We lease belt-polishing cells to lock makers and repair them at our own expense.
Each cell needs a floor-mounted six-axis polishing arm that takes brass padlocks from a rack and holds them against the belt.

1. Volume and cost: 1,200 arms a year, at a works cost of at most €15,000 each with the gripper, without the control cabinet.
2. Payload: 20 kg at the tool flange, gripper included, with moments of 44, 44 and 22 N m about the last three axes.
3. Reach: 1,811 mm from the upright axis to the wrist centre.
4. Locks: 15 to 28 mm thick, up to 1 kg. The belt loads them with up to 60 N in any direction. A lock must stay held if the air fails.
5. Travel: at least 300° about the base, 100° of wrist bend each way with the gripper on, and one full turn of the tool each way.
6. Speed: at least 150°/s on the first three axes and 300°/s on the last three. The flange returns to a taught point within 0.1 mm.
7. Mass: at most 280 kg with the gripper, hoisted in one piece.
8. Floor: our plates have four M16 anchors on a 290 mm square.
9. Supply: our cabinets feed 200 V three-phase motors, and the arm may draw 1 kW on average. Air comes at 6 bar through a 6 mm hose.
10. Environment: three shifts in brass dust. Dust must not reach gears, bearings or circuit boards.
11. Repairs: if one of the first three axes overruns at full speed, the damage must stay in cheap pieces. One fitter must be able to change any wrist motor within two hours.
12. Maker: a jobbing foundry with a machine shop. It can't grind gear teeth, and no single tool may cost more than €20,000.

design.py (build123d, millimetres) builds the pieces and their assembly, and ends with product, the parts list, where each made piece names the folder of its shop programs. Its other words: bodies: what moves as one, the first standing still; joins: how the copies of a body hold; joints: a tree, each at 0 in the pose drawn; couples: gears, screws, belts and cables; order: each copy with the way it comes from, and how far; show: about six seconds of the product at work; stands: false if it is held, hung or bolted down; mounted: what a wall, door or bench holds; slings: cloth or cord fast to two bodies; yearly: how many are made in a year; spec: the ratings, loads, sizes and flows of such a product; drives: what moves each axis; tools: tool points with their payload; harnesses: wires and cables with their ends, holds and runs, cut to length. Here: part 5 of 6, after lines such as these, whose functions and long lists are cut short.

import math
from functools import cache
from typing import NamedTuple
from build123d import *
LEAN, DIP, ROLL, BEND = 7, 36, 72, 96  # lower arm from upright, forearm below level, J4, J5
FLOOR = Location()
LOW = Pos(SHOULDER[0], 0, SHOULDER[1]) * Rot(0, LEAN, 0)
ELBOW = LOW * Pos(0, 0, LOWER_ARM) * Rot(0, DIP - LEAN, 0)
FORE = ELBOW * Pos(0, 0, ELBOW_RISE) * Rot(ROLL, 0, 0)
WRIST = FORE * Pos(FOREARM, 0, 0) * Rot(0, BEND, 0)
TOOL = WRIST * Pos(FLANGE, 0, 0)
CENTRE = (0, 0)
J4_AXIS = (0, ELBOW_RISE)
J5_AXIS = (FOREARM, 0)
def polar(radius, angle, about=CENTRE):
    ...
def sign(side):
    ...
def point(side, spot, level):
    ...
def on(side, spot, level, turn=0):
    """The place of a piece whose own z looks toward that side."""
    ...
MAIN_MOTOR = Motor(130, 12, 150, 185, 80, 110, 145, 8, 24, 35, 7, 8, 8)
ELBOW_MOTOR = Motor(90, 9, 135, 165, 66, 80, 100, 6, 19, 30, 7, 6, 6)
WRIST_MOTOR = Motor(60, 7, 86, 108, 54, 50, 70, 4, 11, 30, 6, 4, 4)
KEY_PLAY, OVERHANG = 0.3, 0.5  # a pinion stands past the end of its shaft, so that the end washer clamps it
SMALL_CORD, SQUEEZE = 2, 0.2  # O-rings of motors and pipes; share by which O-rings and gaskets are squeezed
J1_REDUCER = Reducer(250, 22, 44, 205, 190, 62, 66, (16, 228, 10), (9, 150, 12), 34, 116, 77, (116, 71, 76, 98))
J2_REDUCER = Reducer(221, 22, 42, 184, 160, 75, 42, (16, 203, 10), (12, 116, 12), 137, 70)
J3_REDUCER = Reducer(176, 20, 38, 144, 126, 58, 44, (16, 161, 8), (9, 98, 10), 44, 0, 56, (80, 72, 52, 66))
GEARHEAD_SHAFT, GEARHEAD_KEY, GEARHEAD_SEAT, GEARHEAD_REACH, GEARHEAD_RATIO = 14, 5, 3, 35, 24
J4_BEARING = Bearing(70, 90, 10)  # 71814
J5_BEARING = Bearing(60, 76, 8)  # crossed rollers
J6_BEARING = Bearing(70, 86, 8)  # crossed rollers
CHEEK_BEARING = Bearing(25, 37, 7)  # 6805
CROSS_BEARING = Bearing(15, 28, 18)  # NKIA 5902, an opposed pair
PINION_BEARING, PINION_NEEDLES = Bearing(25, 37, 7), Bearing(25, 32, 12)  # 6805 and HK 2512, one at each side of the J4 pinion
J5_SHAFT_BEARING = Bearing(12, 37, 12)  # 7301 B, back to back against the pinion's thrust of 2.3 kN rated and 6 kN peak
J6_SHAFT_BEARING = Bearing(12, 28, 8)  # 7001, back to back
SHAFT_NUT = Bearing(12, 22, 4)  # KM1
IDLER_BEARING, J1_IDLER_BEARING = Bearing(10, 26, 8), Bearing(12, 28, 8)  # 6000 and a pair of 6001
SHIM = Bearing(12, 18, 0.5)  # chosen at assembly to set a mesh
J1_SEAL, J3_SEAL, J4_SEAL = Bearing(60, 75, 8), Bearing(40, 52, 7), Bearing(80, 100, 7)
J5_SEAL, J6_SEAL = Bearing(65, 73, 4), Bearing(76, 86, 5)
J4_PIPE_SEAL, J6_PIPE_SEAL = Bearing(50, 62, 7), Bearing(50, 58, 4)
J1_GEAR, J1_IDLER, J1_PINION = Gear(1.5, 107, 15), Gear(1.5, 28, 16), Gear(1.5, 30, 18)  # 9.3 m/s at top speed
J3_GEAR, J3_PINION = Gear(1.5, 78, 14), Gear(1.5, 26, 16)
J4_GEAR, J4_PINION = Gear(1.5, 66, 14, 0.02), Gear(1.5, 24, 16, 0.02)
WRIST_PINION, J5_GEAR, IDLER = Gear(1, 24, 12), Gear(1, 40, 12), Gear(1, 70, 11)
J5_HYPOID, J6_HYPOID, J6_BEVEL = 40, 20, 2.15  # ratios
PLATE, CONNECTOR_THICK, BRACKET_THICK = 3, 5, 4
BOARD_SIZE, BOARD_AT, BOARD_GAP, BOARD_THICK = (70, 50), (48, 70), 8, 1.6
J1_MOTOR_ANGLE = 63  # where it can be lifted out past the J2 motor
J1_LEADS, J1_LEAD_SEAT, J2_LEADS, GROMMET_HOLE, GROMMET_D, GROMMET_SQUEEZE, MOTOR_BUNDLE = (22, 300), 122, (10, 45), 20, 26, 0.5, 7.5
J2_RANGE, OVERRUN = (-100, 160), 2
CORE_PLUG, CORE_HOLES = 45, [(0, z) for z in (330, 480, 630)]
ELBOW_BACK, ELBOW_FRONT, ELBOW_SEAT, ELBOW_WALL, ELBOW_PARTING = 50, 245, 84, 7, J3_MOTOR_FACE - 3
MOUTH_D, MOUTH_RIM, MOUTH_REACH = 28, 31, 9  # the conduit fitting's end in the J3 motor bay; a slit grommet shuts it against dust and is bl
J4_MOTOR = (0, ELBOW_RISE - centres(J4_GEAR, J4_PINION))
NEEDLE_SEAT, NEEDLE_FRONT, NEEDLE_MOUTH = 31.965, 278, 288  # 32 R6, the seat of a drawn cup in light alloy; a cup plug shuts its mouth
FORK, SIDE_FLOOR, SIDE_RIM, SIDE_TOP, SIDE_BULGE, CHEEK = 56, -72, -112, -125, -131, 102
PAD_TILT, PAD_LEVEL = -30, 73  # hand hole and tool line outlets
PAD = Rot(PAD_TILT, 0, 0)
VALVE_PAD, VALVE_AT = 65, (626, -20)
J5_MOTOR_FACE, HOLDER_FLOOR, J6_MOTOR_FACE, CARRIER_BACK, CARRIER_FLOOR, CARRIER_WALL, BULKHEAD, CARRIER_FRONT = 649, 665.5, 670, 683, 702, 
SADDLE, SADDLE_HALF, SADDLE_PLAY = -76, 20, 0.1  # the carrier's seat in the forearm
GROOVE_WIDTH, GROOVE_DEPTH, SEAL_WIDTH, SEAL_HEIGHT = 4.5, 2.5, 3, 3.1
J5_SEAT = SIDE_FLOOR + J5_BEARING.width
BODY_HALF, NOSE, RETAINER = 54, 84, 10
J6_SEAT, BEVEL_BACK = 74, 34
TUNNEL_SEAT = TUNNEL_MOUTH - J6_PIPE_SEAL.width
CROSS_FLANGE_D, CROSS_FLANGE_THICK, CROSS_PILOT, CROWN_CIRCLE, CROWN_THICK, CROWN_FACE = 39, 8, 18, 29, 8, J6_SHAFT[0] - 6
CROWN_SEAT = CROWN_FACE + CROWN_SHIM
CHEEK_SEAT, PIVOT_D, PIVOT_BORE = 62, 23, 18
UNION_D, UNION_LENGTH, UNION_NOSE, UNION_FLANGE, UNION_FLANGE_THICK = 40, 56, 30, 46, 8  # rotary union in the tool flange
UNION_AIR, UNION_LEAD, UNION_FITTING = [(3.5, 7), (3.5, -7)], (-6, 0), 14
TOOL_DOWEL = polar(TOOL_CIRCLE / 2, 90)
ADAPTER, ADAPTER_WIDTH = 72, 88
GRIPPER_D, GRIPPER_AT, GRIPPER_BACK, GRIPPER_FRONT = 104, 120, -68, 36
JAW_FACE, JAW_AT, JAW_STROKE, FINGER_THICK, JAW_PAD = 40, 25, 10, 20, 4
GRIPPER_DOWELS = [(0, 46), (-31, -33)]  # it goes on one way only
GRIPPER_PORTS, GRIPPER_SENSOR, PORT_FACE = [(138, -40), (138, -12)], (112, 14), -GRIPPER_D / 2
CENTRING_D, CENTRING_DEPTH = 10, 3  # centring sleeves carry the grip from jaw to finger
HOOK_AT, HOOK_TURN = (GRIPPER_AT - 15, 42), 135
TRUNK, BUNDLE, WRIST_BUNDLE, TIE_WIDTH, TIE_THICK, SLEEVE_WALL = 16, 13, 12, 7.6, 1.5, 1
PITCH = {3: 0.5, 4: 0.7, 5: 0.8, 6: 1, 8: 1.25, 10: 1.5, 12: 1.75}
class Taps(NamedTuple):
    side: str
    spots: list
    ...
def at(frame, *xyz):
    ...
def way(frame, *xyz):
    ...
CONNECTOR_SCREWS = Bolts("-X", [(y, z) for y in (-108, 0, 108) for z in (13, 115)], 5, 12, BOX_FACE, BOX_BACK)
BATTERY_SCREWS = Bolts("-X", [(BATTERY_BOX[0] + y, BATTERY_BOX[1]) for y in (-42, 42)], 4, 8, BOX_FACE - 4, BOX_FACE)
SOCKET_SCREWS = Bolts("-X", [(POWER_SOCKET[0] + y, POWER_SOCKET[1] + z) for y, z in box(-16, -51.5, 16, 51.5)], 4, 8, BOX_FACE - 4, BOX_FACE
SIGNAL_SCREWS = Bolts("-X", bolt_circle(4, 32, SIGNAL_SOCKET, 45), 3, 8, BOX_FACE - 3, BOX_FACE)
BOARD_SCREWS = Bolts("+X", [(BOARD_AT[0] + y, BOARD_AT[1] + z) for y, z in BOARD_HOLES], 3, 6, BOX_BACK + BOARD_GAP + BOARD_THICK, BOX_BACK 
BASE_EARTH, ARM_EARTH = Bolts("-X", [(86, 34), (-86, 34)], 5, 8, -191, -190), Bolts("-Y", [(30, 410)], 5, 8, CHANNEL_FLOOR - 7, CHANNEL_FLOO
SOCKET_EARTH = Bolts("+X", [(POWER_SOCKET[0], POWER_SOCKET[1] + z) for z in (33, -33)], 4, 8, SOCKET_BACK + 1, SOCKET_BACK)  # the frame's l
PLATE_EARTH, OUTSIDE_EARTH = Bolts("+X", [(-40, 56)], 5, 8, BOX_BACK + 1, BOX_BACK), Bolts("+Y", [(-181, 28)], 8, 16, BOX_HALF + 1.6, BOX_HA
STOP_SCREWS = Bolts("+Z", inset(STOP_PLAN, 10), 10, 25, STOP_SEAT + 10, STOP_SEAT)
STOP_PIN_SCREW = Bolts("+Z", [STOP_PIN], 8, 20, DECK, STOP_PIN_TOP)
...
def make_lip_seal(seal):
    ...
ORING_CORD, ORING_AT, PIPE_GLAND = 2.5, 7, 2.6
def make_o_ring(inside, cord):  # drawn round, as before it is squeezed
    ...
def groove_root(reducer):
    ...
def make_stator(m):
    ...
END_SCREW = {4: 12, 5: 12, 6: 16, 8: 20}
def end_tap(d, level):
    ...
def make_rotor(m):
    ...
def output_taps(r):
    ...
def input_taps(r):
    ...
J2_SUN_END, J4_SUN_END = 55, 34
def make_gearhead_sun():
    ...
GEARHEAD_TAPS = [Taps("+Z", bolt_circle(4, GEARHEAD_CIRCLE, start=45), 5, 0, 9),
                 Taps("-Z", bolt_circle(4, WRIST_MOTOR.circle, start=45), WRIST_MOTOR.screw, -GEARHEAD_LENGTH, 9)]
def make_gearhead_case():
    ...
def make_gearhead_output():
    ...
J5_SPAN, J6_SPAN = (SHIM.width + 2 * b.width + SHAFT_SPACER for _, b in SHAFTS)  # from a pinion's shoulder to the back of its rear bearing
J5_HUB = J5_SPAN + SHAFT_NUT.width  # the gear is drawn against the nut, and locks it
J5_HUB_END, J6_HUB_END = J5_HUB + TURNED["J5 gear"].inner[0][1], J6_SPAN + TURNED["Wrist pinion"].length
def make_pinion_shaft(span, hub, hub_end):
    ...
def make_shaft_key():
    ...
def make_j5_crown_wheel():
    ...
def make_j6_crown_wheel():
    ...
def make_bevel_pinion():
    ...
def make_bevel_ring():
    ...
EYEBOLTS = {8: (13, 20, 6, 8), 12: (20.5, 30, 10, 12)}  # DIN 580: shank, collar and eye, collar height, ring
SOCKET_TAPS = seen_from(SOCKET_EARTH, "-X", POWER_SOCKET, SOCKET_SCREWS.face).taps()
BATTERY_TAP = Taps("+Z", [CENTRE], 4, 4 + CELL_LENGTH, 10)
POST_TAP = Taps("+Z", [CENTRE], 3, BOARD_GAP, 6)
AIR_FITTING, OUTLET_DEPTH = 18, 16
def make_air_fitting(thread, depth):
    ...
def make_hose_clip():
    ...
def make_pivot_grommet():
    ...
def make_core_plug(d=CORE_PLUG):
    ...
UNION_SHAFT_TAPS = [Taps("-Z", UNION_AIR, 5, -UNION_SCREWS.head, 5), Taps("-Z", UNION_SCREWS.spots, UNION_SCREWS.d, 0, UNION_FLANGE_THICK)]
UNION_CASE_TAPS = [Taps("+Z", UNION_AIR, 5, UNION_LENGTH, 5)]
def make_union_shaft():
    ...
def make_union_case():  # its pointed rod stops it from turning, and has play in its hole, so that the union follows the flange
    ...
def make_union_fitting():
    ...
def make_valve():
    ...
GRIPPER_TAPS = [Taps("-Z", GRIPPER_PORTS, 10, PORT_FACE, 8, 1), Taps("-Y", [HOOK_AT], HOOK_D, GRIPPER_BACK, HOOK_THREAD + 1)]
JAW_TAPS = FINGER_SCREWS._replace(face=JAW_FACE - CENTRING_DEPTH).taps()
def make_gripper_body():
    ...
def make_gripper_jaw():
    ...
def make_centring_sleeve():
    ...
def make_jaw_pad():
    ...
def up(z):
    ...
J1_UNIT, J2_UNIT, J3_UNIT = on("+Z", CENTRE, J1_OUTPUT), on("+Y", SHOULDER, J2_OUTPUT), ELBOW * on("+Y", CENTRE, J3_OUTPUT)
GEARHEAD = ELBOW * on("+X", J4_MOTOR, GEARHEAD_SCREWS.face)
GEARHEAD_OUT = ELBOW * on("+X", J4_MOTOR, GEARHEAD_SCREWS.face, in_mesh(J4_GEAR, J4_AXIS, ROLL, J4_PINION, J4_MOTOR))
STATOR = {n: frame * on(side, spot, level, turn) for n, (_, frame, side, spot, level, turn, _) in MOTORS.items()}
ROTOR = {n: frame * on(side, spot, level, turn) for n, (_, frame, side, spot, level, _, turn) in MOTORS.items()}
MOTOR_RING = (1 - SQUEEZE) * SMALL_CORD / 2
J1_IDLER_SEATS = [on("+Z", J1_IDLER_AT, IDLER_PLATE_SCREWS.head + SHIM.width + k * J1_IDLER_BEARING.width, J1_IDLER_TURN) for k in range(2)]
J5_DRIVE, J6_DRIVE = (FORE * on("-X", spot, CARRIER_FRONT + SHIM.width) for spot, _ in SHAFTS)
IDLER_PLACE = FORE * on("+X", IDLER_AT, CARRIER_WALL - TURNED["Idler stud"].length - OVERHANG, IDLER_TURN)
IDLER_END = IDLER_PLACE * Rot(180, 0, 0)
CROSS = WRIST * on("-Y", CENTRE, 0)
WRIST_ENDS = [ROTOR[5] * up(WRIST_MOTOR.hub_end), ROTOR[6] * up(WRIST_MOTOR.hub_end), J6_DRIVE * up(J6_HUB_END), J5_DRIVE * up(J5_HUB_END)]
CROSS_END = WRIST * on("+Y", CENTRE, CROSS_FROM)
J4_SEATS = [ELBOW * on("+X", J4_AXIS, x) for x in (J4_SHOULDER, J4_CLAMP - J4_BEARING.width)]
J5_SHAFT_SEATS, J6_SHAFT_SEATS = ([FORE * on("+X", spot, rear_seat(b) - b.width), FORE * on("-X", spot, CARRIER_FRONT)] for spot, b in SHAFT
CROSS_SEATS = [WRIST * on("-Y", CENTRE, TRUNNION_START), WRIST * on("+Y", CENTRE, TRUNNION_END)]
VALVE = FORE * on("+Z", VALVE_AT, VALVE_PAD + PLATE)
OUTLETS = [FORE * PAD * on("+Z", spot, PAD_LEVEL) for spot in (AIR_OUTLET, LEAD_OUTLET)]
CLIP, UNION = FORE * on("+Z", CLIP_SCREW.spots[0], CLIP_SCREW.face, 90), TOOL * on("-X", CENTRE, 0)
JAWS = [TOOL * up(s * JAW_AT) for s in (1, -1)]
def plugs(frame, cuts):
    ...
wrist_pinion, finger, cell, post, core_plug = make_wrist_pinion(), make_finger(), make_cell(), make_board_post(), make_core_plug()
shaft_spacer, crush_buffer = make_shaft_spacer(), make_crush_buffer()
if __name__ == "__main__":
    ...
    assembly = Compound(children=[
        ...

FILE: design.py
        ELBOW * on("+X", J4_AXIS, ELBOW_FRONT - J4_PIPE_SEAL.width) * make_lip_seal(J4_PIPE_SEAL),  # J4 pipe seal-1
        GEARHEAD * up(GEARHEAD_SEAT) * make_outer_ring(PINION_BEARING),  # Pinion bearing outer-1
        GEARHEAD * up(GEARHEAD_SEAT) * make_inner_ring(PINION_BEARING),  # Pinion bearing inner-1
        ELBOW * on("-X", J4_MOTOR, NEEDLE_FRONT) * make_needle_bearing(),  # Needle bearing-1
        ELBOW * on("+X", J4_MOTOR, NEEDLE_MOUTH - 7) * make_core_plug(PINION_NEEDLES.outside),  # Pinion plug-1
        GEARHEAD * make_gearhead_case(),  # Gearhead case-1
        *GEARHEAD_SCREWS.fitted(ELBOW),  # Gearhead screw
        GEARHEAD_OUT * make_gearhead_output(),  # Gearhead output-1
        GEARHEAD_OUT * up(GEARHEAD_SEAT) * make_j4_pinion(),  # J4 pinion-1
        GEARHEAD_OUT * up(GEARHEAD_REACH + OVERHANG) * make_end_washer(5),  # End washer-1
        GEARHEAD_OUT * up(GEARHEAD_REACH + OVERHANG + WASHER_THICK) * make_cap_screw(5, END_SCREW[5]),  # End screw-1
        *[STATOR[n] * make_stator(WRIST_MOTOR) for n in (4, 5, 6)],  # Wrist stator
        *[ROTOR[n] * make_rotor(WRIST_MOTOR) for n in (4, 5, 6)],  # Wrist rotor
        ROTOR[4] * make_gearhead_sun(),  # Gearhead input-1
        ROTOR[4] * up(J4_SUN_END) * make_cap_screw(4, END_SCREW[4]),  # J4 end screw-1
        *J4_MOTOR_SCREWS.fitted(ELBOW),  # J4 motor screw

        FORE * make_forearm(),  # Forearm-1
        FORE * on(*SPINDLE_AT) * make_j4_spindle(),  # J4 spindle-1
        *SPINDLE_SCREWS.fitted(FORE),  # Spindle screw
        FORE * on(*J4_PIPE_AT) * make_j4_pipe(),  # J4 pipe-1
        FORE * on(*J4_GEAR_AT) * make_j4_gear(),  # J4 gear-1
        *J4_GEAR_SCREWS.fitted(FORE),  # J4 gear screw
        *[FORE * on("-X", spot, J4_GEAR_SCREWS.face + 7) * make_dowel(4, 16) for spot in J4_GEAR_DOWELS],  # Gear dowel
        FORE * PAD * up(PAD_LEVEL) * make_hand_gasket(),  # Hand gasket-1
        FORE * PAD * make_hand_cover(),  # Hand cover-1
        *HAND_COVER_SCREWS.fitted(FORE * PAD),  # Hand cover screw
        OUTLETS[0] * make_air_fitting(12, OUTLET_DEPTH),  # Air outlet-1
        OUTLETS[1] * make_air_fitting(12, 8),  # Outlet gland-1
        FORE * on("+Z", (AIR_BEND, 0), VALVE_PAD, 180) * make_air_bracket(),  # Air bracket-1
        *AIR_BRACKET_SCREWS.fitted(FORE),  # Air bracket screw
        VALVE * make_valve(),  # Valve-1
        *VALVE_SCREWS.fitted(FORE),  # Valve screw
        CLIP * make_hose_clip(),  # Hose clip-1
        *CLIP_SCREW.fitted(FORE),  # Clip screw
        FORE * make_motor_holder(),  # Motor holder-1
        *HOLDER_SCREWS.fitted(FORE),  # Motor holder screw
        *[FORE * on("-X", spot, CARRIER_BACK + 8) * make_dowel(5, 14) for spot in HOLDER_DOWELS],  # Holder dowel
        *[STATOR[n] * up(MOTOR_RING) * make_o_ring(WRIST_MOTOR.pilot, SMALL_CORD) for n in (5, 6)],  # Wrist motor O-ring
        *J5_MOTOR_SCREWS.fitted(FORE),  # J5 motor screw
        *J6_MOTOR_SCREWS.fitted(FORE),  # J6 motor screw
        *[place * wrist_pinion for place in (ROTOR[5] * up(WRIST_MOTOR.seat), ROTOR[6] * up(WRIST_MOTOR.seat), J6_DRIVE * up(J6_SPAN))],  # Wrist pinion
        J5_DRIVE * up(J5_SPAN) * make_shaft_nut(),  # Shaft nut-1
        J5_DRIVE * up(J5_HUB) * make_j5_gear(),  # J5 gear-1
        *[place * make_end_washer(4) for place in WRIST_ENDS],  # Wrist end washer
        *[place * up(WASHER_THICK) * make_cap_screw(4, END_SCREW[4]) for place in WRIST_ENDS],  # Wrist end screw
        FORE * make_shaft_carrier(),  # Shaft carrier-1
        *CARRIER_SCREWS.fitted(FORE),  # Carrier screw
        *[FORE * on("-Y", spot, SADDLE + 15) * make_dowel(8, 30) for spot in CARRIER_DOWELS],  # Carrier dowel
        FORE * on("+X", CENTRE, BULKHEAD - SEAL_WIDTH / 2) * make_bulkhead_seal(),  # Bulkhead seal-1
        *[place * make_outer_ring(J5_SHAFT_BEARING) for place in J5_SHAFT_SEATS],  # J5 shaft bearing outer
        *[place * make_inner_ring(J5_SHAFT_BEARING) for place in J5_SHAFT_SEATS],  # J5 shaft bearing inner
        *[place * make_outer_ring(J6_SHAFT_BEARING) for place in J6_SHAFT_SEATS],  # Shaft bearing outer
        *[place * make_inner_ring(J6_SHAFT_BEARING) for place in J6_SHAFT_SEATS],  # Shaft bearing inner
        *[FORE * on("+X", spot, rear_seat(b)) * shaft_spacer for spot, b in SHAFTS],  # Shaft spacer
        *[place * up(-SHIM.width) * make_shim() for place in (J1_IDLER_SEATS[0], J5_SHAFT_SEATS[1], J6_SHAFT_SEATS[1], CROSS_SEATS[0])],  # Shim
        J5_DRIVE * make_pinion_shaft(J5_SPAN, J5_HUB, J5_HUB_END),  # J5 pinion shaft-1
        J6_DRIVE * make_pinion_shaft(J6_SPAN, J6_SPAN, J6_HUB_END),  # J6 pinion shaft-1
        *[place * make_shaft_key() for place in (J5_DRIVE * up(J5_HUB), J6_DRIVE * up(J6_SPAN))],  # Shaft key
        IDLER_PLACE * make_idler(),  # Idler-1
        IDLER_PLACE * make_outer_ring(IDLER_BEARING),  # Idler bearing outer-1
        IDLER_PLACE * make_inner_ring(IDLER_BEARING),  # Idler bearing inner-1
        IDLER_PLACE * up(OVERHANG) * make_idler_stud(),  # Idler stud-1
        IDLER_END * make_end_washer(5, 14),  # Idler washer-1
        IDLER_END * up(WASHER_THICK) * make_cap_screw(5, END_SCREW[5]),  # Idler screw-1
        FORE * on("-Y", J5_AXIS, J5_SEAT) * make_outer_ring(J5_BEARING),  # J5 bearing outer-1
        FORE * on("-Y", J5_AXIS, J5_SEAT) * make_inner_ring(J5_BEARING),  # J5 bearing inner-1
        FORE * on("-Y", J5_AXIS, -FORK - 2) * make_lip_seal(J5_SEAL),  # J5 seal-1
        FORE * on(*J5_CLAMP_AT) * make_j5_clamp_ring(),  # J5 clamp ring-1
        *J5_CLAMP_SCREWS.fitted(FORE),  # J5 clamp screw
        FORE * on("+Y", J5_AXIS, CHEEK_SEAT) * make_outer_ring(CHEEK_BEARING),  # Cheek bearing outer-1
        FORE * on("+Y", J5_AXIS, CHEEK_SEAT) * make_inner_ring(CHEEK_BEARING),  # Cheek bearing inner-1
        FORE * on("-Y", CENTRE, SIDE_RIM) * make_side_gasket(),  # Side gasket-1
        FORE * make_side_cover(),  # Side cover-1
        *SIDE_COVER_SCREWS.fitted(FORE),  # Side cover screw
        *BAR_SCREW.fitted(FORE),  # Bar screw

        *plugs(FORE, SIDE_COVER_CUTS + FOREARM_CUTS),  # Wrist plug

        WRIST * make_wrist_body(),  # Wrist body-1
        *plugs(WRIST, WRIST_BODY_CUTS),  # Wrist plug
        WRIST * on("+X", CENTRE, TUNNEL_SEAT) * make_lip_seal(J6_PIPE_SEAL),  # J6 pipe seal-1
        WRIST * on(*TRUNNION_AT) * make_trunnion(),  # Trunnion-1
        CROSS * up(-SIDE_FLOOR) * make_j5_shim(),  # J5 shim-1
        CROSS * up(-SIDE_FLOOR) * make_j5_crown_wheel(),  # J5 crown wheel-1
        *TRUNNION_SCREWS.fitted(WRIST),  # Trunnion screw
        WRIST * on("-Y", TRUNNION_DOWEL, 8 - BODY_HALF) * make_dowel(5, 35),  # Trunnion dowel-1
        WRIST * on("+Y", CENTRE, CHEEK_SEAT + 12) * make_pivot_grommet(),  # Pivot grommet-1
        WRIST * on("+Y", CENTRE, CHEEK_SEAT - 20) * make_cheek_pivot(),  # Cheek pivot-1
        *[place * make_outer_ring(CROSS_BEARING) for place in CROSS_SEATS],  # Cross bearing outer
        *[place * make_inner_ring(CROSS_BEARING) for place in CROSS_SEATS],  # Cross bearing inner
        CROSS_SEATS[0] * up(CROSS_BEARING.width) * make_cross_spacer(),  # Cross spacer-1
        WRIST * on(*CROSS_AT) * make_cross_shaft(),  # Cross shaft-1
        CROSS * make_bevel_pinion(),  # Bevel pinion-1
        CROSS * up(-CROWN_SEAT) * make_j6_shim(),  # J6 shim-1
        WRIST * on(*CROWN_AT) * make_j6_crown_wheel(),  # J6 crown wheel-1
        *CROWN_SCREWS.fitted(WRIST),  # Crown screw
        WRIST * on("-Y", CROWN_DOWEL, CROWN_SEAT + CROSS_FLANGE_THICK) * make_dowel(4, 16),  # Crown dowel-1
        CROSS_END * make_end_washer(5),  # End washer-2
        CROSS_END * up(WASHER_THICK) * make_cap_screw(5, END_SCREW[5]),  # End screw-2
        WRIST * on("+X", CENTRE, J6_SEAT) * make_outer_ring(J6_BEARING),  # J6 bearing outer-1
        WRIST * on("+X", CENTRE, J6_SEAT) * make_inner_ring(J6_BEARING),  # J6 bearing inner-1
        WRIST * on(*RETAINER_AT) * make_j6_retainer(),  # J6 retainer-1
        *RETAINER_SCREWS.fitted(WRIST),  # J6 retainer screw
        WRIST * on("-X", CENTRE, NOSE + RETAINER) * make_lip_seal(J6_SEAL),  # J6 seal-1
        WRIST * on(*FLANGE_AT) * make_tool_flange(),  # Tool flange-1
        WRIST * on(*J6_PIPE_AT) * make_j6_pipe(),  # J6 pipe-1
        WRIST * on("+X", CENTRE, BEVEL_BACK) * make_j6_spacer(),  # J6 spacer-1
        WRIST * on("+X", CENTRE, 0) * make_bevel_ring(),  # Bevel ring-1
        *BEVEL_SCREWS.fitted(WRIST),  # Bevel screw
        WRIST * on("-X", BEVEL_DOWEL, BEVEL_SCREWS.face + 7) * make_dowel(4, 16),  # Gear dowel-3

        TOOL * on("+X", TOOL_DOWEL, -8) * make_dowel(5, 14),  # Tool dowel-1
        TOOL * make_gripper_adapter(),  # Gripper adapter-1
        *ADAPTER_SCREWS.fitted(TOOL),  # Adapter screw
        UNION * make_union_shaft(),  # Union shaft-1
        UNION * make_union_case(),  # Union case-1
        *UNION_SCREWS.fitted(TOOL),  # Union screw
        *[TOOL * on(side, spot, x) * make_union_fitting() for side, x in (("-X", -UNION_LENGTH), ("+X", UNION_SCREWS.head)) for spot in UNION_AIR],  # Union fitting
        *[TOOL * on("+X", spot, ADAPTER - 7) * make_dowel(5, 14) for spot in GRIPPER_DOWELS],  # Gripper dowel
        TOOL * make_gripper_body(),  # Gripper body-1
        *GRIPPER_SCREWS.fitted(TOOL),  # Gripper screw
        *[TOOL * on("-Z", spot, PORT_FACE) * make_air_fitting(10, 7) for spot in GRIPPER_PORTS],  # Air fitting
        TOOL * on("-Y", HOOK_AT, GRIPPER_BACK, HOOK_TURN) * make_hook(),  # Hook-1
        *[place * make_gripper_jaw() for place in JAWS],  # Gripper jaw
        *[place * on("+Y", spot, JAW_FACE) * make_centring_sleeve() for place in JAWS for spot in FINGER_SCREWS.spots],  # Centring sleeve
        *[place * up(-FINGER_THICK / 2) * finger for place in JAWS],  # Finger
        *[place * up(-s * (FINGER_THICK + JAW_PAD) / 2) * make_jaw_pad() for s, place in zip((1, -1), JAWS)],  # Jaw pad
        *[screw for place in JAWS for screw in FINGER_SCREWS.fitted(place)],  # Finger screw
    ])


# ---------------------------------------------------------------- parts list
YELLOW, DARK, BLACK, BRIGHT, BLACKENED = "#f7d800 paint", "#2e2f31 paint", "#161616 paint", "steel", "blackened steel"
ALLOY, IRON, GEAR_STEEL, SHAFT_STEEL, BAR = "aluminium A356", "ductile iron", "case-hardening steel 16MnCr5", "alloy steel 42CrMo4", "aluminium 6061-T6"
MADE = [
    ("cast iron", DARK, ["Base"]),
    (IRON, DARK, ["J1 case", "Column"]),
    (IRON, YELLOW, ["Turret", "Lower arm"]),
    (ALLOY, YELLOW, ["Motor cover", "Head cover", "Elbow housing", "Rear housing", "Rear cover", "J4 case", "Forearm", "Side cover", "Hand cover", "Wrist body"]),
    (GEAR_STEEL, BRIGHT, [name for name, piece in TURNED.items() if piece.gear]),
    (SHAFT_STEEL, BRIGHT, ["J4 spindle", "Trunnion", "Cross shaft", "Idler stud", "J1 idler pin"]),
    (SHAFT_STEEL, BLACKENED, ["Tool flange", "Cheek pivot", "J1 stop"]),
    ("steel C45", BRIGHT, ["J1 pipe", "J3 pipe", "J4 pipe", "J6 pipe", "J4 outer spacer", "J4 inner spacer", "J6 spacer", "Shaft spacer", "Cross spacer",
                           "J5 clamp ring", "J1 idler plate"]),
    ("steel C45", BLACKENED, ["Hook"]),
    (BAR, YELLOW, ["J4 ring", "Foot cover", "J6 retainer", "Back cover", "Conduit collar"]),
    (BAR, "aluminium", ["J4 motor plate", "Motor holder", "Shaft carrier"]),
    (BAR, "#141414 aluminium", ["Gripper adapter"]),
    (BAR, "dark grey anodised aluminium", ["Finger"]),
    ("aluminium 5052-H32", "aluminium", ["Air bracket"]),
    ("structural steel S355", YELLOW, ["Cable plate", "Harness bracket"]),
    ("structural steel S355", DARK, ["Connector plate", "Column cover"]),
    ("structural steel S355", BLACKENED, ["J1 stop pin", "J3 stop pin"]),
    ("aluminium 6063-T6", YELLOW, ["Crush buffer"]),
    ("stainless spring steel 301", BRIGHT, ["J5 shim", "J6 shim"]),
    ("rubber NBR", "black rubber", ["Side gasket", "Hand gasket", "Column gasket", "Bulkhead seal"]),
    ("FR4", "green plastic", ["Encoder board"])]

# name: screws, the frame that they are given in, the body that carries them
SCREWS = {
    "Connector plate screw": (CONNECTOR_SCREWS, FLOOR, "base"), "Power socket screw": (SOCKET_SCREWS, FLOOR, "base"),
    "Signal socket screw": (SIGNAL_SCREWS, FLOOR, "base"), "Battery box screw": (BATTERY_SCREWS, FLOOR, "base"), "Board screw": (BOARD_SCREWS, FLOOR, "base"),
    "Base earth screw": (BASE_EARTH, FLOOR, "base"), "Arm earth screw": (ARM_EARTH, LOW, "lower arm"),
    "J1 stop screw": (STOP_SCREWS, FLOOR, "base"), "J1 output screw": (J1_OUTPUT_SCREWS, FLOOR, "base"), "J1 pipe screw": (J1_PIPE_SCREWS, FLOOR, "base"),
    "J1 case screw": (J1_CASE_SCREWS, FLOOR, "turret"), "J1 gear screw": (J1_GEAR_SCREWS, FLOOR, "J1 input"), "Stop pin screw": (STOP_PIN_SCREW, FLOOR, "turret"),
    "J1 motor screw": (J1_MOTOR_SCREWS, FLOOR, "turret"), "Column screw": (COLUMN_SCREWS, FLOOR, "turret"),
    "Harness bracket screw": (BRACKET_SCREWS, FLOOR, "turret"), "Turret screw": (TURRET_SCREWS, FLOOR, "turret"), "Column cover screw": (COLUMN_COVER_SCREWS, FLOOR, "turret"),
    "Inner turret screw": (INNER_TURRET_SCREWS, FLOOR, "turret"), "J2 case screw": (J2_CASE_SCREWS, FLOOR, "turret"), "J2 motor screw": (J2_MOTOR_SCREWS, FLOOR, "turret"),
    "Motor cover screw": (MOTOR_COVER_SCREWS, FLOOR, "turret"), "J2 output screw": (J2_OUTPUT_SCREWS, LOW, "lower arm"),
    "Foot cover screw": (FOOT_COVER_SCREWS, LOW, "lower arm"), "Cable plate screw": (PLATE_SCREWS, LOW, "lower arm"),
    "Head cover screw": (HEAD_COVER_SCREWS, LOW, "lower arm"), "J3 output screw": (J3_OUTPUT_SCREWS, LOW, "lower arm"),
    "J3 pipe screw": (J3_PIPE_SCREWS, LOW, "lower arm"), "J3 case screw": (J3_CASE_SCREWS, ELBOW, "elbow"), "J3 gear screw": (J3_GEAR_SCREWS, ELBOW, "J3 input"),
    "J3 motor screw": (J3_MOTOR_SCREWS, ELBOW, "elbow"), "Rear housing screw": (REAR_SCREWS, ELBOW, "elbow"), "Rear cover screw": (REAR_COVER_SCREWS, ELBOW, "elbow"),
    "Back cover screw": (BACK_COVER_SCREWS, ELBOW, "elbow"), "J4 case screw": (J4_CASE_SCREWS, ELBOW, "elbow"), "J4 ring screw": (J4_RING_SCREWS, ELBOW, "elbow"),
    "J4 plate screw": (J4_PLATE_SCREWS, ELBOW, "elbow"), "Gearhead screw": (GEARHEAD_SCREWS, ELBOW, "elbow"), "J4 motor screw": (J4_MOTOR_SCREWS, ELBOW, "elbow"),
    "Spindle screw": (SPINDLE_SCREWS, FORE, "forearm"), "J4 gear screw": (J4_GEAR_SCREWS, FORE, "forearm"),
    "Hand cover screw": (HAND_COVER_SCREWS, FORE * PAD, "forearm"), "Air bracket screw": (AIR_BRACKET_SCREWS, FORE, "forearm"),
    "Valve screw": (VALVE_SCREWS, FORE, "forearm"), "Motor holder screw": (HOLDER_SCREWS, FORE, "forearm"), "J5 motor screw": (J5_MOTOR_SCREWS, FORE, "forearm"),
    "J6 motor screw": (J6_MOTOR_SCREWS, FORE, "forearm"), "Carrier screw": (CARRIER_SCREWS, FORE, "forearm"),
    "Clip screw": (CLIP_SCREW, FORE, "forearm"), "J5 clamp screw": (J5_CLAMP_SCREWS, FORE, "forearm"), "Side cover screw": (SIDE_COVER_SCREWS, FORE, "forearm"),
    "Bar screw": (BAR_SCREW, FORE, "forearm"),
    "Trunnion screw": (TRUNNION_SCREWS, WRIST, "wrist"), "J6 retainer screw": (RETAINER_SCREWS, WRIST, "wrist"), "Bevel screw": (BEVEL_SCREWS, WRIST, "flange"),
    "Adapter screw": (ADAPTER_SCREWS, TOOL, "flange"), "Gripper screw": (GRIPPER_SCREWS, TOOL, "flange"), "Union screw": (UNION_SCREWS, TOOL, "flange"),
    "Idler plate screw": (IDLER_PLATE_SCREWS, FLOOR, "turret"), "Crown screw": (CROWN_SCREWS, WRIST, "cross shaft"),
    "Socket earth screw": (SOCKET_EARTH, FLOOR, "base"), "Plate earth screw": (PLATE_EARTH, FLOOR, "base"), "Outside earth screw": (OUTSIDE_EARTH, FLOOR, "base")}
SCREW_FINISH = {**dict.fromkeys(("Cable plate screw", "Inspection screw", "Valve screw", "Air bracket screw", *(name for name in SCREWS if "earth" in name)), "zinc steel"),
                **dict.fromkeys(("J3 case screw", "Turret screw"), YELLOW)}
SINGLE_SCREWS = {"Battery lid screw": (4, 12), "J1 end screw": (8, END_SCREW[8]), "J2 end screw": (8, 35), "J3 end screw": (6, END_SCREW[6]),
                 "J4 end screw": (4, END_SCREW[4]), "End screw": (5, END_SCREW[5]), "Wrist end screw": (4, END_SCREW[4]), "Inspection screw": (12, 12),
                 "Idler screw": (5, END_SCREW[5]), "Finger screw": (FINGER_SCREWS.d, FINGER_SCREWS.length), "J2 buffer screw": (CRUSH_SCREWS[0].d, CRUSH_SCREWS[0].length)}


def bought(name, grams, finish=BRIGHT, material="steel", taps=(), male=None, **words):
    threads = [thread for tap in taps for thread in tap.threads()]
    if male:
        threads.append({"male": True, "d": male[0], "pitch": male[1], "from": [0, 0, 0], "to": [0, 0, -male[2]]})
    return {"bought": name, "grams": grams, "finish": finish, "material": material, **({"threads": threads} if threads else {}), **words}


def motor(piece, name, m, stator, rotor):
    name = f"AC servomotor {name}, 200 V, 4000 rpm, with shaft seal, 24 V brake and absolute encoder"
    return {f"{piece} stator": bought(name, stator, BLACK), f"{piece} rotor": bought(name, rotor, taps=[end_tap(m.end_screw, m.reach)])}


def reducer(axis, name, r, finish, case, output, sun):
    name = f"{name}, ratio {r.ratio}, with main bearings and output seal"
    return {f"{axis} reducer case": bought(name, case, finish), f"{axis} reducer output": bought(name, output, BLACKENED, taps=output_taps(r)),
            f"{axis} reducer input": bought(name, sun, taps=[input_taps(r)] if r.hub else []),
            f"{axis} O-ring": bought(f"O-ring {groove_root(r):g} x {ORING_CORD} NBR", 4, "black rubber", "rubber NBR")}


def bearing(piece, name, b, grams):
    name = f"{name} {b.bore} x {b.outside} x {b.width}"
    return {f"{piece} bearing outer": bought(name, round(0.65 * grams)), f"{piece} bearing inner": bought(name, round(0.35 * grams))}


J5_SET, J6_SET = (f"hypoid reducer set, lapped pair, ratio {ratio}" for ratio in (J5_HYPOID, J6_HYPOID))
BEVEL_SET, GRIPPER = f"spiral bevel reducer set, lapped pair, ratio {J6_BEVEL}", "pneumatic parallel gripper cylinder 100, 6 bar, 900 N, spring-closed, with jaw sensor 24 V"
ROTARY_UNION = "rotary union with two air passages and slip ring, 3 x 2 A, flanged, M5 ports, with torque rod"
GEARHEAD_NAME = f"planetary gearbox 60, ratio {GEARHEAD_RATIO}, backlash under 3 arcmin"
PIECES = {
    **{name: {"folder": name.lower().replace(" ", "_"), "material": material, "finish": finish} for material, finish, names in MADE for name in names},
    **{name: {"bought": f"ISO4762 M{d}x{length}", "finish": SCREW_FINISH.get(name, BLACKENED)}
       for name, (d, length) in {**{name: (b.d, b.length) for name, (b, _, _) in SCREWS.items()}, **SINGLE_SCREWS}.items()},
    **motor("Main", "130 mm, 2.5 kW, 11 N m", MAIN_MOTOR, 7000, 2500),
    **motor("Elbow", "90 mm, 1 kW, 4 N m", ELBOW_MOTOR, 3600, 1100),
    **motor("Wrist", "60 mm, 400 W, 1.27 N m", WRIST_MOTOR, 1250, 350),
    **reducer("J1", "hollow cycloidal reducer 980 N m", J1_REDUCER, BLACK, 5600, 11200, 900),
    **reducer("J2", "cycloidal reducer 1225 N m", J2_REDUCER, BLACK, 4600, 9000, 350),
    **reducer("J3", "hollow cycloidal reducer 420 N m", J3_REDUCER, YELLOW, 2800, 4300, 450),
    "Gearhead case": bought(GEARHEAD_NAME, 750, BLACKENED, taps=GEARHEAD_TAPS),
    "Gearhead output": bought(GEARHEAD_NAME, 230, taps=[end_tap(5, GEARHEAD_REACH)]),
    "Gearhead input": bought(GEARHEAD_NAME, 45),
    "J5 pinion shaft": bought(J5_SET, 120, taps=[end_tap(4, J5_HUB_END - OVERHANG)]), "J5 crown wheel": bought(J5_SET, 330),
    "J6 pinion shaft": bought(J6_SET, 110, taps=[end_tap(4, J6_HUB_END - OVERHANG)]), "J6 crown wheel": bought(J6_SET, 325, taps=[CROWN_JACKS]),
    "Bevel pinion": bought(BEVEL_SET, 70), "Bevel ring": bought(BEVEL_SET, 350),
    **bearing("J4", "angular-contact ball bearing 71814", J4_BEARING, 130), **bearing("J5", "crossed roller bearing", J5_BEARING, 95),
    **bearing("J6", "crossed roller bearing", J6_BEARING, 110), **bearing("Cheek", "ball bearing 6805-2RS", CHEEK_BEARING, 22),
    **bearing("Cross", "combined needle and angular-contact bearing NKIA 5902", CROSS_BEARING, 50),
    **bearing("J5 shaft", "angular-contact ball bearing 7301 B", J5_SHAFT_BEARING, 60), **bearing("Shaft", "angular-contact ball bearing 7001", J6_SHAFT_BEARING, 21),
    **bearing("Idler", "ball bearing 6000", IDLER_BEARING, 19), **bearing("J1 idler", "ball bearing 6001", J1_IDLER_BEARING, 21),
    **bearing("Pinion", "ball bearing 6805-2RS", PINION_BEARING, 22), "Needle bearing": bought("drawn cup needle bearing HK 2512", 21),
    "Shaft nut": bought("lock nut KM1 M12x1", 6, taps=[Taps("-Z", [CENTRE], SHAFT_NUT.bore, 0, SHAFT_NUT.width, 1)]),
    **{f"{name} seal": bought(f"radial lip seal {s.bore} x {s.outside} x {s.width} FKM", round(s.outside / 4), "black rubber", "rubber FKM")
       for name, s in (("J1", J1_SEAL), ("J3", J3_SEAL), ("J4", J4_SEAL), ("J4 pipe", J4_PIPE_SEAL), ("J5", J5_SEAL), ("J6", J6_SEAL), ("J6 pipe", J6_PIPE_SEAL))},
    **{name: bought(f"shaft end washer {d + 0.4} x {outside} x {WASHER_THICK}", round(outside ** 2 / 90))
       for name, d, outside in (("J1 end washer", 8, END_WASHER[8]), ("J3 end washer", 6, END_WASHER[6]), ("End washer", 5, END_WASHER[5]),
                                ("Wrist end washer", 4, END_WASHER[4]), ("Idler washer", 5, 14))},
    "J4 dowel": {"bought": "ISO2338 6x20"}, **{f"{name} dowel": {"bought": "ISO2338 5x14"} for name in ("Holder", "Tool", "Gripper")},
    **{f"{name} dowel": bought(f"hardened dowel pin ISO 8734 {size}", grams)
       for name, size, grams in (("Gear", "4 x 16", 2), ("Crown", "4 x 16", 2), ("Plate", "6 x 20", 4), ("Trunnion", "5 x 35", 5), ("Carrier", "8 x 30", 12), ("Turret", "10 x 24", 15))},
    **{f"{name} O-ring": bought(f"O-ring {inside} x {SMALL_CORD} NBR", 1, "black rubber", "rubber NBR")
       for name, inside in (("Main motor", MAIN_MOTOR.pilot), ("Elbow motor", ELBOW_MOTOR.pilot), ("Wrist motor", WRIST_MOTOR.pilot),
                            ("J1 pipe", J1_REDUCER.bore), ("J3 pipe", J3_REDUCER.bore), ("J1 inner", J1_INNER_RING), ("J1 outer", J1_OUTER_RING), ("J2 face", J2_FACE_RING))},
    "Earth washer": {"bought": "ISO7089 M8", "finish": "zinc steel"},
    "Shim": bought(f"shim ring DIN 988 {SHIM.bore} x {SHIM.outside} x {SHIM.width}", 0.6),
    "Shaft key": bought("parallel key DIN 6885 A 4 x 4 x 18", 2),
    **{name: bought("screw plug DIN 908 M10x1 with copper ring", 6, BLACKENED, male=(PLUG_D, PLUG_PITCH, 7))
       for name in ("Grease plug", "J1 drain plug", "J2 inlet plug", "Wrist plug")},
    **{name: bought(f"eyebolt DIN 580 M{d}", grams, "zinc steel", male=(d, PITCH[d], EYEBOLTS[d][0])) for name, d, grams in (("Eyebolt", 8, 60), ("Lifting eye", 12, 180))},
    "Power socket": bought("heavy-duty bulkhead socket 16 B, 40 crimp contacts and leading PE on the frame, 16 A 500 V", 280, "grey paint", "aluminium", [SOCKET_TAPS]),
    "Signal socket": bought("M23 flange socket, 19 contacts", 50, "chrome", "brass"),
    "Battery box": bought("battery holder for four R14 cells, 6 V, with contacts and leads", 110, "black plastic", "ABS", [BATTERY_TAP]),
    "Battery lid": bought("lid for the battery holder", 18, "black plastic", "ABS"),
    "Cell": bought("alkaline cell LR14 1.5 V", 68),
    "Board post": bought(f"hexagon spacer M3 x {BOARD_GAP}, male and female", 2, "brass", "brass", [POST_TAP], (3, PITCH[3], CONNECTOR_THICK)),
    "Air inlet": bought("bulkhead push-in union M14x1, reducing from 6 to 4 mm hose", 22, "chrome", "brass", male=(14, 1, 14)),
    "Air outlet": bought("bulkhead push-in union M12x1.5, reducing from 6 to 4 mm hose", 8, "black plastic", "PA6", male=(12, 1.5, OUTLET_DEPTH)),
    "Air fitting": bought("push-in fitting M10x1 for 6 mm hose", 14, "chrome", "brass", male=(10, 1, 7)),
    "Outlet gland": bought("cable gland M12x1.5", 6, "black plastic", "PA6", male=(12, 1.5, 8)),
    "Hose clip": bought("P-clip 12", 2, "black plastic", "PA6"),
    "Core plug": bought(f"cup plug DIN 443 {CORE_PLUG}", 18, YELLOW),
    "Pinion plug": bought(f"cup plug DIN 443 {PINION_NEEDLES.outside}", 10, YELLOW),
    "Pivot grommet": bought(f"lip grommet for a bore of {PIVOT_BORE}", 2, "black rubber", "rubber NBR"),
    **{f"{name} grommet": bought(f"slit sealing grommet for a hole of {GROMMET_HOLE} and a bundle of {d}", 3, "black rubber", "rubber NBR")
       for name, d in (("Harness", BUNDLE), ("Lead", MOTOR_BUNDLE))},

    "Centring sleeve": bought(f"centring sleeve {CENTRING_D} x {2 * CENTRING_DEPTH} for gripper fingers", 2),
    "Bumper": bought("rubber bumper 25 x 15, M6 stud", 14, "black rubber", "rubber NBR", male=(6, PITCH[6], 10)),
    "Union shaft": bought(ROTARY_UNION, 220, taps=UNION_SHAFT_TAPS), "Union case": bought(ROTARY_UNION, 130, "aluminium", "aluminium", UNION_CASE_TAPS),
    "Union fitting": bought("round push-in fitting M5 for 6 mm hose", 4, "chrome", "brass", male=(5, PITCH[5], 3.5)),
    "Conduit fitting": bought("straight conduit fitting NW29, M32x1.5", 25, "black plastic", "PA6", male=(32, 1.5, 9)),
    "Conduit ferrule": bought("straight conduit fitting NW29, M32x1.5, nickel-plated brass", 90, "chrome", "brass", male=(32, 1.5, 9)),
    "Conduit": bought("corrugated polyamide conduit NW29", 60, "black plastic", "PA6", flexible=True),
    "Conduit grommet": bought(f"slit sealing grommet for a hole of {MOUTH_D} and a bundle of {BUNDLE}", 4, "black rubber", "rubber NBR"),
    **{f"{name} tie": bought(f"cable tie {TIE_WIDTH} x 300", 2, "black plastic", "PA6", flexible=True) for name in ("Plate", "Tab", "Upper sleeve", "Lower sleeve")},
    "Harness sleeve": bought("coated fabric wrap-round cable sleeve", 60, "#5c5c5e fabric", "fabric"),
    "Valve": bought("5/2 solenoid valve 24 V 2 W, bistable, with push-in ports and sensor socket", 140, "aluminium", "aluminium"),
    "Gripper body": bought(GRIPPER, 1900, "#b8a994 aluminium", "aluminium", GRIPPER_TAPS), "Gripper jaw": bought(GRIPPER, 130, taps=[JAW_TAPS]),
    "Jaw pad": bought(f"self-adhesive urethane pad 66 x 30 x {JAW_PAD}", 8, "black rubber", "TPU"),
}
PIECES["Hook"]["threads"] = [{"male": True, "d": HOOK_D, "pitch": PITCH[HOOK_D], "from": [0, 0, 0], "to": [0, 0, -HOOK_THREAD]}]
PIECES["J5 pinion shaft"]["threads"].append({"male": True, "d": SHAFT_NUT.bore, "pitch": 1, "from": [0, 0, J5_HUB - 0.2], "to": [0, 0, J5_SPAN - 1.5]})


def copies(name, *numbers):
    return [f"{name}-{n}" for n in numbers or range(1, len(SCREWS[name][0].spots) + 1)]


def first(*names):
    return [f"{name}-1" for name in names]


# ---------------------------------------------------------------- bodies, joints and drives
BODIES = {
    "base": ["Base-1"],
    "turret": [*first("J1 reducer case", "J1 O-ring", "J1 case", "J1 seal", "Column", "Harness bracket", "Turret", "Eyebolt", "J2 reducer case", "J2 O-ring",
                      "Motor cover", "Lower sleeve tie", "J1 idler plate", "J1 idler pin", "Shim", "J1 stop pin", "Column gasket", "Column cover", "Harness grommet"),
               *copies("Main stator", 1, 2), *copies("Main motor O-ring", 1, 2),
               *copies("Turret dowel", 1, 2, 3, 4), *copies("Lead grommet", 1, 2), *copies("Grease plug", 1, 2, 3, 4), *copies("J1 idler bearing inner", 1, 2)],
    "J1 idler": ["J1 idler-1", *copies("J1 idler bearing outer", 1, 2)],
    "J1 input": first("J1 reducer input", "J1 centre gear"),
    "J1 rotor": first("Main rotor", "J1 pinion", "J1 end washer", "J1 end screw"),
    "J2 rotor": ["Main rotor-2", *first("J2 reducer input", "J2 end screw")],
    "lower arm": [*first("Lower arm", "J2 reducer output", "Foot cover", "Inspection screw", "Cable plate", "Harness sleeve", "Tab tie", "Upper sleeve tie", "Head cover",
                         "Bumper", "J3 reducer output", "J3 pipe", "J3 pipe O-ring", "J2 face O-ring", "J2 inlet plug"), *copies("Core plug", 1, 2, 3), *copies("Plate tie", 1, 2),
                  *copies("Crush buffer", 1, 2), *copies("J2 buffer screw", 1, 2)],
    "elbow": [*first("Elbow housing", "J3 reducer case", "J3 O-ring", "J3 seal", "Elbow stator", "Rear housing", "Rear cover", "Back cover", "Conduit", "J4 case",
                     "J4 outer spacer", "J4 ring", "J4 seal", "J4 motor plate", "Gearhead case", "Wrist stator", "Elbow motor O-ring",
                     "J4 pipe seal", "Pinion bearing outer", "Pinion plug", "Needle bearing", "J3 stop pin"), *copies("Plate dowel", 1, 2),
              *first("Conduit fitting", "Conduit collar", "Conduit ferrule", "Conduit grommet"), *copies("J4 dowel", 1, 2), *copies("J4 bearing outer", 1, 2), *copies("Grease plug", 5, 6, 7, 8)],
    "J3 input": first("J3 reducer input", "J3 centre gear"),
    "J3 rotor": first("Elbow rotor", "J3 pinion", "J3 end washer", "J3 end screw"),
    "J4 pinion": first("Gearhead output", "J4 pinion", "Pinion bearing inner", "End washer", "End screw"),
    "J4 rotor": first("Wrist rotor", "Gearhead input", "J4 end screw"),
    "forearm": [*first("Forearm", "J4 spindle", "J4 pipe", "J4 gear", "J4 inner spacer", "Hand cover", "Air bracket", "Valve", "Hose clip",
                       "Motor holder", "Shaft carrier", "Idler stud", "Idler bearing inner", "Idler washer", "Idler screw", "J5 bearing outer", "J5 seal", "J5 clamp ring",
                       "Cheek bearing outer", "Bulkhead seal", "Side gasket", "Side cover", "Hand gasket", "Air outlet", "Outlet gland"),
                *(copy for name in ("J4 bearing inner", "Carrier dowel", "Holder dowel", "Gear dowel", "Wrist motor O-ring", "J5 shaft bearing outer",
                                    "Shaft bearing outer") for copy in copies(name, 1, 2)), *copies("Wrist stator", 2, 3), *copies("Wrist plug", 1, 2, 3, 4)],
    "J5 rotor": ["Wrist rotor-2", "Wrist pinion-1", "Wrist end washer-1", "Wrist end screw-1"],
    "J6 rotor": ["Wrist rotor-3", "Wrist pinion-2", "Wrist end washer-2", "Wrist end screw-2"],
    "J6 shaft": ["J6 pinion shaft-1", "Shaft key-2", "Wrist pinion-3", "Wrist end washer-3", "Wrist end screw-3", *copies("Shaft bearing inner", 1, 2), "Shaft spacer-2", "Shim-3"],
    "J5 shaft": ["J5 pinion shaft-1", "Shaft key-1", "J5 gear-1", "Wrist end washer-4", "Wrist end screw-4", *copies("J5 shaft bearing inner", 1, 2), "Shaft spacer-1", "Shim-2",
                 "Shaft nut-1"],
    "idler": first("Idler", "Idler bearing outer"),
    "wrist": [*first("Wrist body", "Trunnion", "J5 shim", "J5 crown wheel", "J5 bearing inner", "Cheek pivot", "Cheek bearing inner", "Trunnion dowel", "Pivot grommet", "J6 bearing outer",
                     "J6 retainer", "J6 seal", "J6 pipe seal", "Union case"), *copies("Cross bearing outer", 1, 2), *copies("Union fitting", 1, 2), "Wrist plug-5"],
    "cross shaft": [*first("Cross shaft", "Bevel pinion", "J6 shim", "J6 crown wheel", "Crown dowel", "Cross spacer"), *copies("Cross bearing inner", 1, 2),
                    "Shim-4", "End washer-2", "End screw-2"],
    "flange": [*first("Tool flange", "J6 pipe", "J6 bearing inner", "J6 spacer", "Bevel ring", "Tool dowel", "Gripper adapter", "Union shaft", "Gripper body", "Hook"),
               "Gear dowel-3", *copies("Air fitting", 1, 2), *copies("Union fitting", 3, 4), *copies("Gripper dowel", 1, 2)],
    **{f"jaw {n}": [f"Gripper jaw-{n}", f"Finger-{n}", f"Jaw pad-{n}", *copies("Finger screw", 2 * n - 1, 2 * n), *copies("Centring sleeve", 2 * n - 1, 2 * n)]
       for n in (1, 2)}}
for screw_name, (_, _, carrier) in SCREWS.items():
    BODIES[carrier] += copies(screw_name)

X, Y, Z = (1, 0, 0), (0, 1, 0), (0, 0, 1)


def hinge(name, fixed, moves, frame, axis=Z, travel=None, pose=0):
    joint = {"name": name, "type": "hinge", "on": fixed, "moves": moves, "at": at(frame, 0, 0, 0), "axis": way(frame, *axis)}
    return {**joint, "range": [end - pose for end in travel]} if travel else joint


JOINTS = [  # ranges are the controller's limits; J1 and J2 meet their stops 2 degrees further on, J3 1 degree, and the wrist has no hard stop
    hinge("J1", "base", "turret", J1_UNIT * up(30), Z, (-170, 170)),
    hinge("J2", "turret", "lower arm", LOW, Y, J2_RANGE, LEAN),
    hinge("J3", "lower arm", "elbow", J3_UNIT * up(30), Z, (-226, 87), DIP - LEAN),
    hinge("J4", "elbow", "forearm", J4_SEATS[0], Z, (-200, 200), ROLL),
    hinge("J5", "forearm", "wrist", WRIST, Y, (-105, 105), BEND),  # the tool hoses bear no more; the gripper would clear the forearm up to 115
    hinge("J6", "wrist", "flange", TOOL, X, (-450, 450)),
    hinge("J1 input", "turret", "J1 input", J1_UNIT * up(50)), hinge("J1 idler", "turret", "J1 idler", J1_IDLER_SEATS[1]), hinge("J3 input", "elbow", "J3 input", J3_UNIT * up(50)),
    *(hinge(f"J{n} rotor", body, f"J{n} rotor", ROTOR[n], (0, 0, -1 if n < 4 else 1)) for n, body in enumerate(["turret", "turret", "elbow", "elbow", "forearm", "forearm"], 1)),
    hinge("J4 pinion", "elbow", "J4 pinion", GEARHEAD_OUT), hinge("J5 shaft", "forearm", "J5 shaft", J5_DRIVE, (0, 0, -1)),
    hinge("J6 shaft", "forearm", "J6 shaft", J6_DRIVE, (0, 0, -1)), hinge("idler", "forearm", "idler", IDLER_PLACE),
    hinge("cross shaft", "wrist", "cross shaft", CROSS_SEATS[0]),
    *({"name": f"jaw {n}", "type": "slide", "on": "flange", "moves": f"jaw {n}", "at": at(place, GRIPPER_AT, 22, 0), "axis": way(TOOL, 0, 0, s),
       "range": [-JAW_STROKE / 2, JAW_STROKE / 2]} for n, s, place in zip((1, 2), (1, -1), JAWS))]


def unit(follows, drive, ratio, *between):
    return {"follows": follows, "drive": drive, "ratio": ratio, "between": first(*between), "unit": True}


def spur(follows, drive, follower, driver, *between):
    return {"follows": follows, "drive": drive, "ratio": -driver.teeth / follower.teeth, "between": list(between)}


COUPLES = [
    unit("J1 input", "J1", -J1_REDUCER.ratio, "J1 reducer input", "J1 reducer output"),
    spur("J1 idler", "J1 input", J1_IDLER, J1_GEAR, "J1 idler-1", "J1 centre gear-1"),
    spur("J1 rotor", "J1 idler", J1_PINION, J1_IDLER, "J1 pinion-1", "J1 idler-1"),
    unit("J2 rotor", "J2", J2_REDUCER.ratio, "J2 reducer input", "J2 reducer output"),
    unit("J3 input", "J3", -J3_REDUCER.ratio, "J3 reducer input", "J3 reducer output"),
    spur("J3 rotor", "J3 input", J3_PINION, J3_GEAR, "J3 pinion-1", "J3 centre gear-1"),
    spur("J4 pinion", "J4", J4_PINION, J4_GEAR, "J4 pinion-1", "J4 gear-1"),
    unit("J4 rotor", "J4 pinion", GEARHEAD_RATIO, "Gearhead input", "Gearhead output"),
    unit("J5 shaft", "J5", J5_HYPOID, "J5 pinion shaft", "J5 crown wheel"),
    spur("J5 rotor", "J5 shaft", WRIST_PINION, J5_GEAR, "Wrist pinion-1", "J5 gear-1"),
    unit("cross shaft", "J6", -J6_BEVEL, "Bevel pinion", "Bevel ring"),
    unit("J6 shaft", "cross shaft", J6_HYPOID, "J6 pinion shaft", "J6 crown wheel"),  # J5 turns this shaft too, and the controller allows for it
    spur("idler", "J6 shaft", IDLER, WRIST_PINION, "Idler-1", "Wrist pinion-3"),
    spur("J6 rotor", "idler", WRIST_PINION, IDLER, "Wrist pinion-2", "Idler-1")]

DRIVES = [
    *({"joint": f"J{n}", "by": [f"{name} stator-{k}", f"{name} rotor-{k}"], "rated": rated, "peak": peak, "speed": speed, "brake": True, **more}
      for n, name, k, rated, peak, speed, more in [
          (1, "Main", 1, 980, 2400, 195, {}), (2, "Main", 2, 1225, 3000, 175, {}), (3, "Elbow", 1, 420, 1000, 180, {}),
          (4, "Wrist", 1, 72, 170, 360, {}), (5, "Wrist", 2, 58, 150, 360, {}), (6, "Wrist", 3, 36, 80, 550, {"with": "J5"})]),
    *({"joint": f"jaw {n}", "by": ["Gripper body-1", f"Gripper jaw-{n}"], "rated": 450, "peak": 450, "speed": 80} for n in (1, 2))]

JOINS = [
    *([a, b, "press"] for a, b in [
        ("J1 seal-1", "J1 case-1"), ("J3 seal-1", "Elbow housing-1"), ("J4 seal-1", "J4 ring-1"), ("J5 seal-1", "Forearm-1"), ("J6 seal-1", "J6 retainer-1"),
        *((dowel, "Elbow housing-1") for dowel in copies("J4 dowel", 1, 2)), *((dowel, "Forearm-1") for dowel in copies("Carrier dowel", 1, 2)),
        *zip(copies("Turret dowel", 1, 2, 3, 4), first("J1 case", "J1 case", "Column", "Column")), ("Trunnion dowel-1", "Trunnion-1"), ("Crown dowel-1", "Cross shaft-1"),
        *zip(copies("Gear dowel", 1, 2, 3), first("J4 spindle", "J4 spindle", "Tool flange")),
        *((plug, "Lower arm-1") for plug in copies("Core plug", 1, 2, 3)), ("Pivot grommet-1", "Cheek pivot-1"),
        ("Harness grommet-1", "Column cover-1"), ("Conduit grommet-1", "Conduit fitting-1"), *((grommet, "Column-1") for grommet in copies("Lead grommet", 1, 2)),
        ("Tool dowel-1", "Tool flange-1"), ("Cheek pivot-1", "Wrist body-1"), ("Cheek bearing inner-1", "Cheek pivot-1"),
        ("Idler bearing outer-1", "Idler-1"), ("Idler stud-1", "Shaft carrier-1"), ("J1 idler pin-1", "J1 idler plate-1"), ("J3 stop pin-1", "Elbow housing-1"),
        ("J4 pipe-1", "J4 spindle-1"), ("J4 pipe seal-1", "J4 motor plate-1"), ("J6 pipe-1", "Tool flange-1"), ("J6 pipe seal-1", "Wrist body-1"),
        ("J4 pinion-1", "Gearhead output-1"), ("Pinion bearing inner-1", "J4 pinion-1"), ("Needle bearing-1", "J4 case-1"), ("Pinion plug-1", "J4 case-1"),
        *((dowel, "J4 case-1") for dowel in copies("Plate dowel", 1, 2)), ("Bevel pinion-1", "Cross shaft-1"),
        *((copy, f"{seat}-1") for name, seat in (("J1 idler bearing outer", "J1 idler"), ("J5 shaft bearing inner", "J5 pinion shaft"), ("Shaft bearing inner", "J6 pinion shaft"),
                                                 ("Holder dowel", "Shaft carrier"), ("Gripper dowel", "Gripper body")) for copy in copies(name, 1, 2)),
        *((inner, "Cross shaft-1") for inner in copies("Cross bearing inner", 1, 2))]),
    *([tie, "Cable plate-1", "tie"] for tie in ("Plate tie-1", "Plate tie-2", "Tab tie-1", "Upper sleeve tie-1")),
    ["Upper sleeve tie-1", "Harness sleeve-1", "tie"], ["Lower sleeve tie-1", "Harness bracket-1", "tie"],
    ["Bulkhead seal-1", "Shaft carrier-1", "glue"], *([f"Jaw pad-{n}", f"Finger-{n}", "glue"] for n in (1, 2))]


# ---------------------------------------------------------------- order of assembly
def put(names, frame=None, side="+Z", travel=150):
    step = {"put": [name if name[0] == "@" or name.rpartition("-")[2].isdigit() else f"{name}-1" for name in ([names] if isinstance(names, str) else names)]}
    return step if frame is None else {**step, "from": way(frame, *point(side, CENTRE, sign(side))), "travel": travel}


def led(names, frame, *moves):
    return {"put": names, "path": [at(Rot(*frame.orientation), *move) for move in moves]}


def screw_in(name, travel=300):
    bolts, frame, _ = SCREWS[name]
    return put(copies(name), frame, bolts.side, travel)


def group(name, *steps):
    return {"group": name, "steps": list(steps)}


def rings(name, n=1):
    return [f"{name} bearing outer-{n}", f"{name} bearing inner-{n}"]


def motor_parts(name, n):
    return [f"{name} stator-{n}", f"{name} rotor-{n}"]


def stacked(place, *names):
    return [put(name, place) for name in names]


def hollow_reducer(axis, place):
    return group(f"{axis} reducer", put([f"{axis} reducer {part}" for part in ("case", "output", "input")]), put(f"{axis} O-ring", place),
                 put(f"{axis} centre gear", place), screw_in(f"{axis} gear screw"),
                 put(f"{axis} pipe O-ring", place, "-Z"), put(f"{axis} pipe", place, "-Z"), screw_in(f"{axis} pipe screw"))


ORDER = [
    hollow_reducer("J1", J1_UNIT),
    group("J1 idler", put("J1 idler"), put(rings("J1 idler", 1), FLOOR, "-Z"), put(rings("J1 idler", 2), FLOOR)),
    # the idler's pin is pressed while the case is open below, with an anvil under the idler plate
    group("waist", put("J1 case"), put(copies("Turret dowel", 1, 2), FLOOR), put("J1 idler plate", FLOOR), screw_in("Idler plate screw"), put("Shim-1", FLOOR),
          led(["@J1 idler"], FLOOR, (*polar(20, J1_MOTOR_ANGLE), 0), (0, 0, 150)), put("J1 idler pin", FLOOR),
          put("@J1 reducer", FLOOR, "-Z"), screw_in("J1 case screw"), put("J1 seal", FLOOR), put("J1 stop pin", FLOOR, "-Z"),
          screw_in("Stop pin screw"), put(copies("Grease plug", 1, 2), FLOOR, "-Y")),
    put("Base"), put(copies("Lifting eye", 1, 2, 3, 4), FLOOR), put("J1 stop", FLOOR), screw_in("J1 stop screw"), put("J1 drain plug", FLOOR, "+Y"),
    put("Earth washer", FLOOR, "+Y"), screw_in("Outside earth screw"), put(["J1 inner O-ring", "J1 outer O-ring"], FLOOR), put("@waist", FLOOR), screw_in("J1 output screw"),
    group("J1 motor", put(motor_parts("Main", 1)), *stacked(ROTOR[1], "Main motor O-ring-1", "J1 pinion", "J1 end washer", "J1 end screw")),
    put("@J1 motor", FLOOR), screw_in("J1 motor screw"),
    # the turret is screwed to the column at the bench, where a socket reaches the inner screws through the column's open foot
    group("turret", put("Turret"), put("Eyebolt", FLOOR)),
    group("column", put("Column"), put(copies("Turret dowel", 3, 4), FLOOR), put("@turret", FLOOR), screw_in("Turret screw"), screw_in("Inner turret screw")),
    put("@column", FLOOR), screw_in("Column screw"),
    put("Grease plug-3", FLOOR, "-Z", 40), put("Grease plug-4", FLOOR),
    group("J2 reducer", put(["J2 reducer case", "J2 reducer output"]), put("J2 O-ring", J2_UNIT)),
    put("@J2 reducer", FLOOR, "-Y", 300), screw_in("J2 case screw"),
    group("J2 motor", put(motor_parts("Main", 2)), *stacked(ROTOR[2], "Main motor O-ring-2", "J2 reducer input", "J2 end screw")),
    put("@J2 motor", FLOOR, "+Y", 250), screw_in("J2 motor screw"),
    group("lower arm", put("Lower arm"), put(copies("Core plug", 1, 2, 3), LOW, "+Y"), put("J2 face O-ring", LOW, "+Y"), put("J2 inlet plug", LOW, "+X"),
          *(put(f"{name}-{n}", LOW, screw.side) for n, screw in enumerate(CRUSH_SCREWS, 1) for name in ("Crush buffer", "J2 buffer screw"))),
    put("@lower arm", LOW, "-Y", 300), screw_in("J2 output screw"), put("Foot cover", LOW, "-Y"), screw_in("Foot cover screw"), put("Inspection screw", LOW, "-Y"),
    put("Bumper", LOW, "+X"), screw_in("Base earth screw"), screw_in("Arm earth screw"),
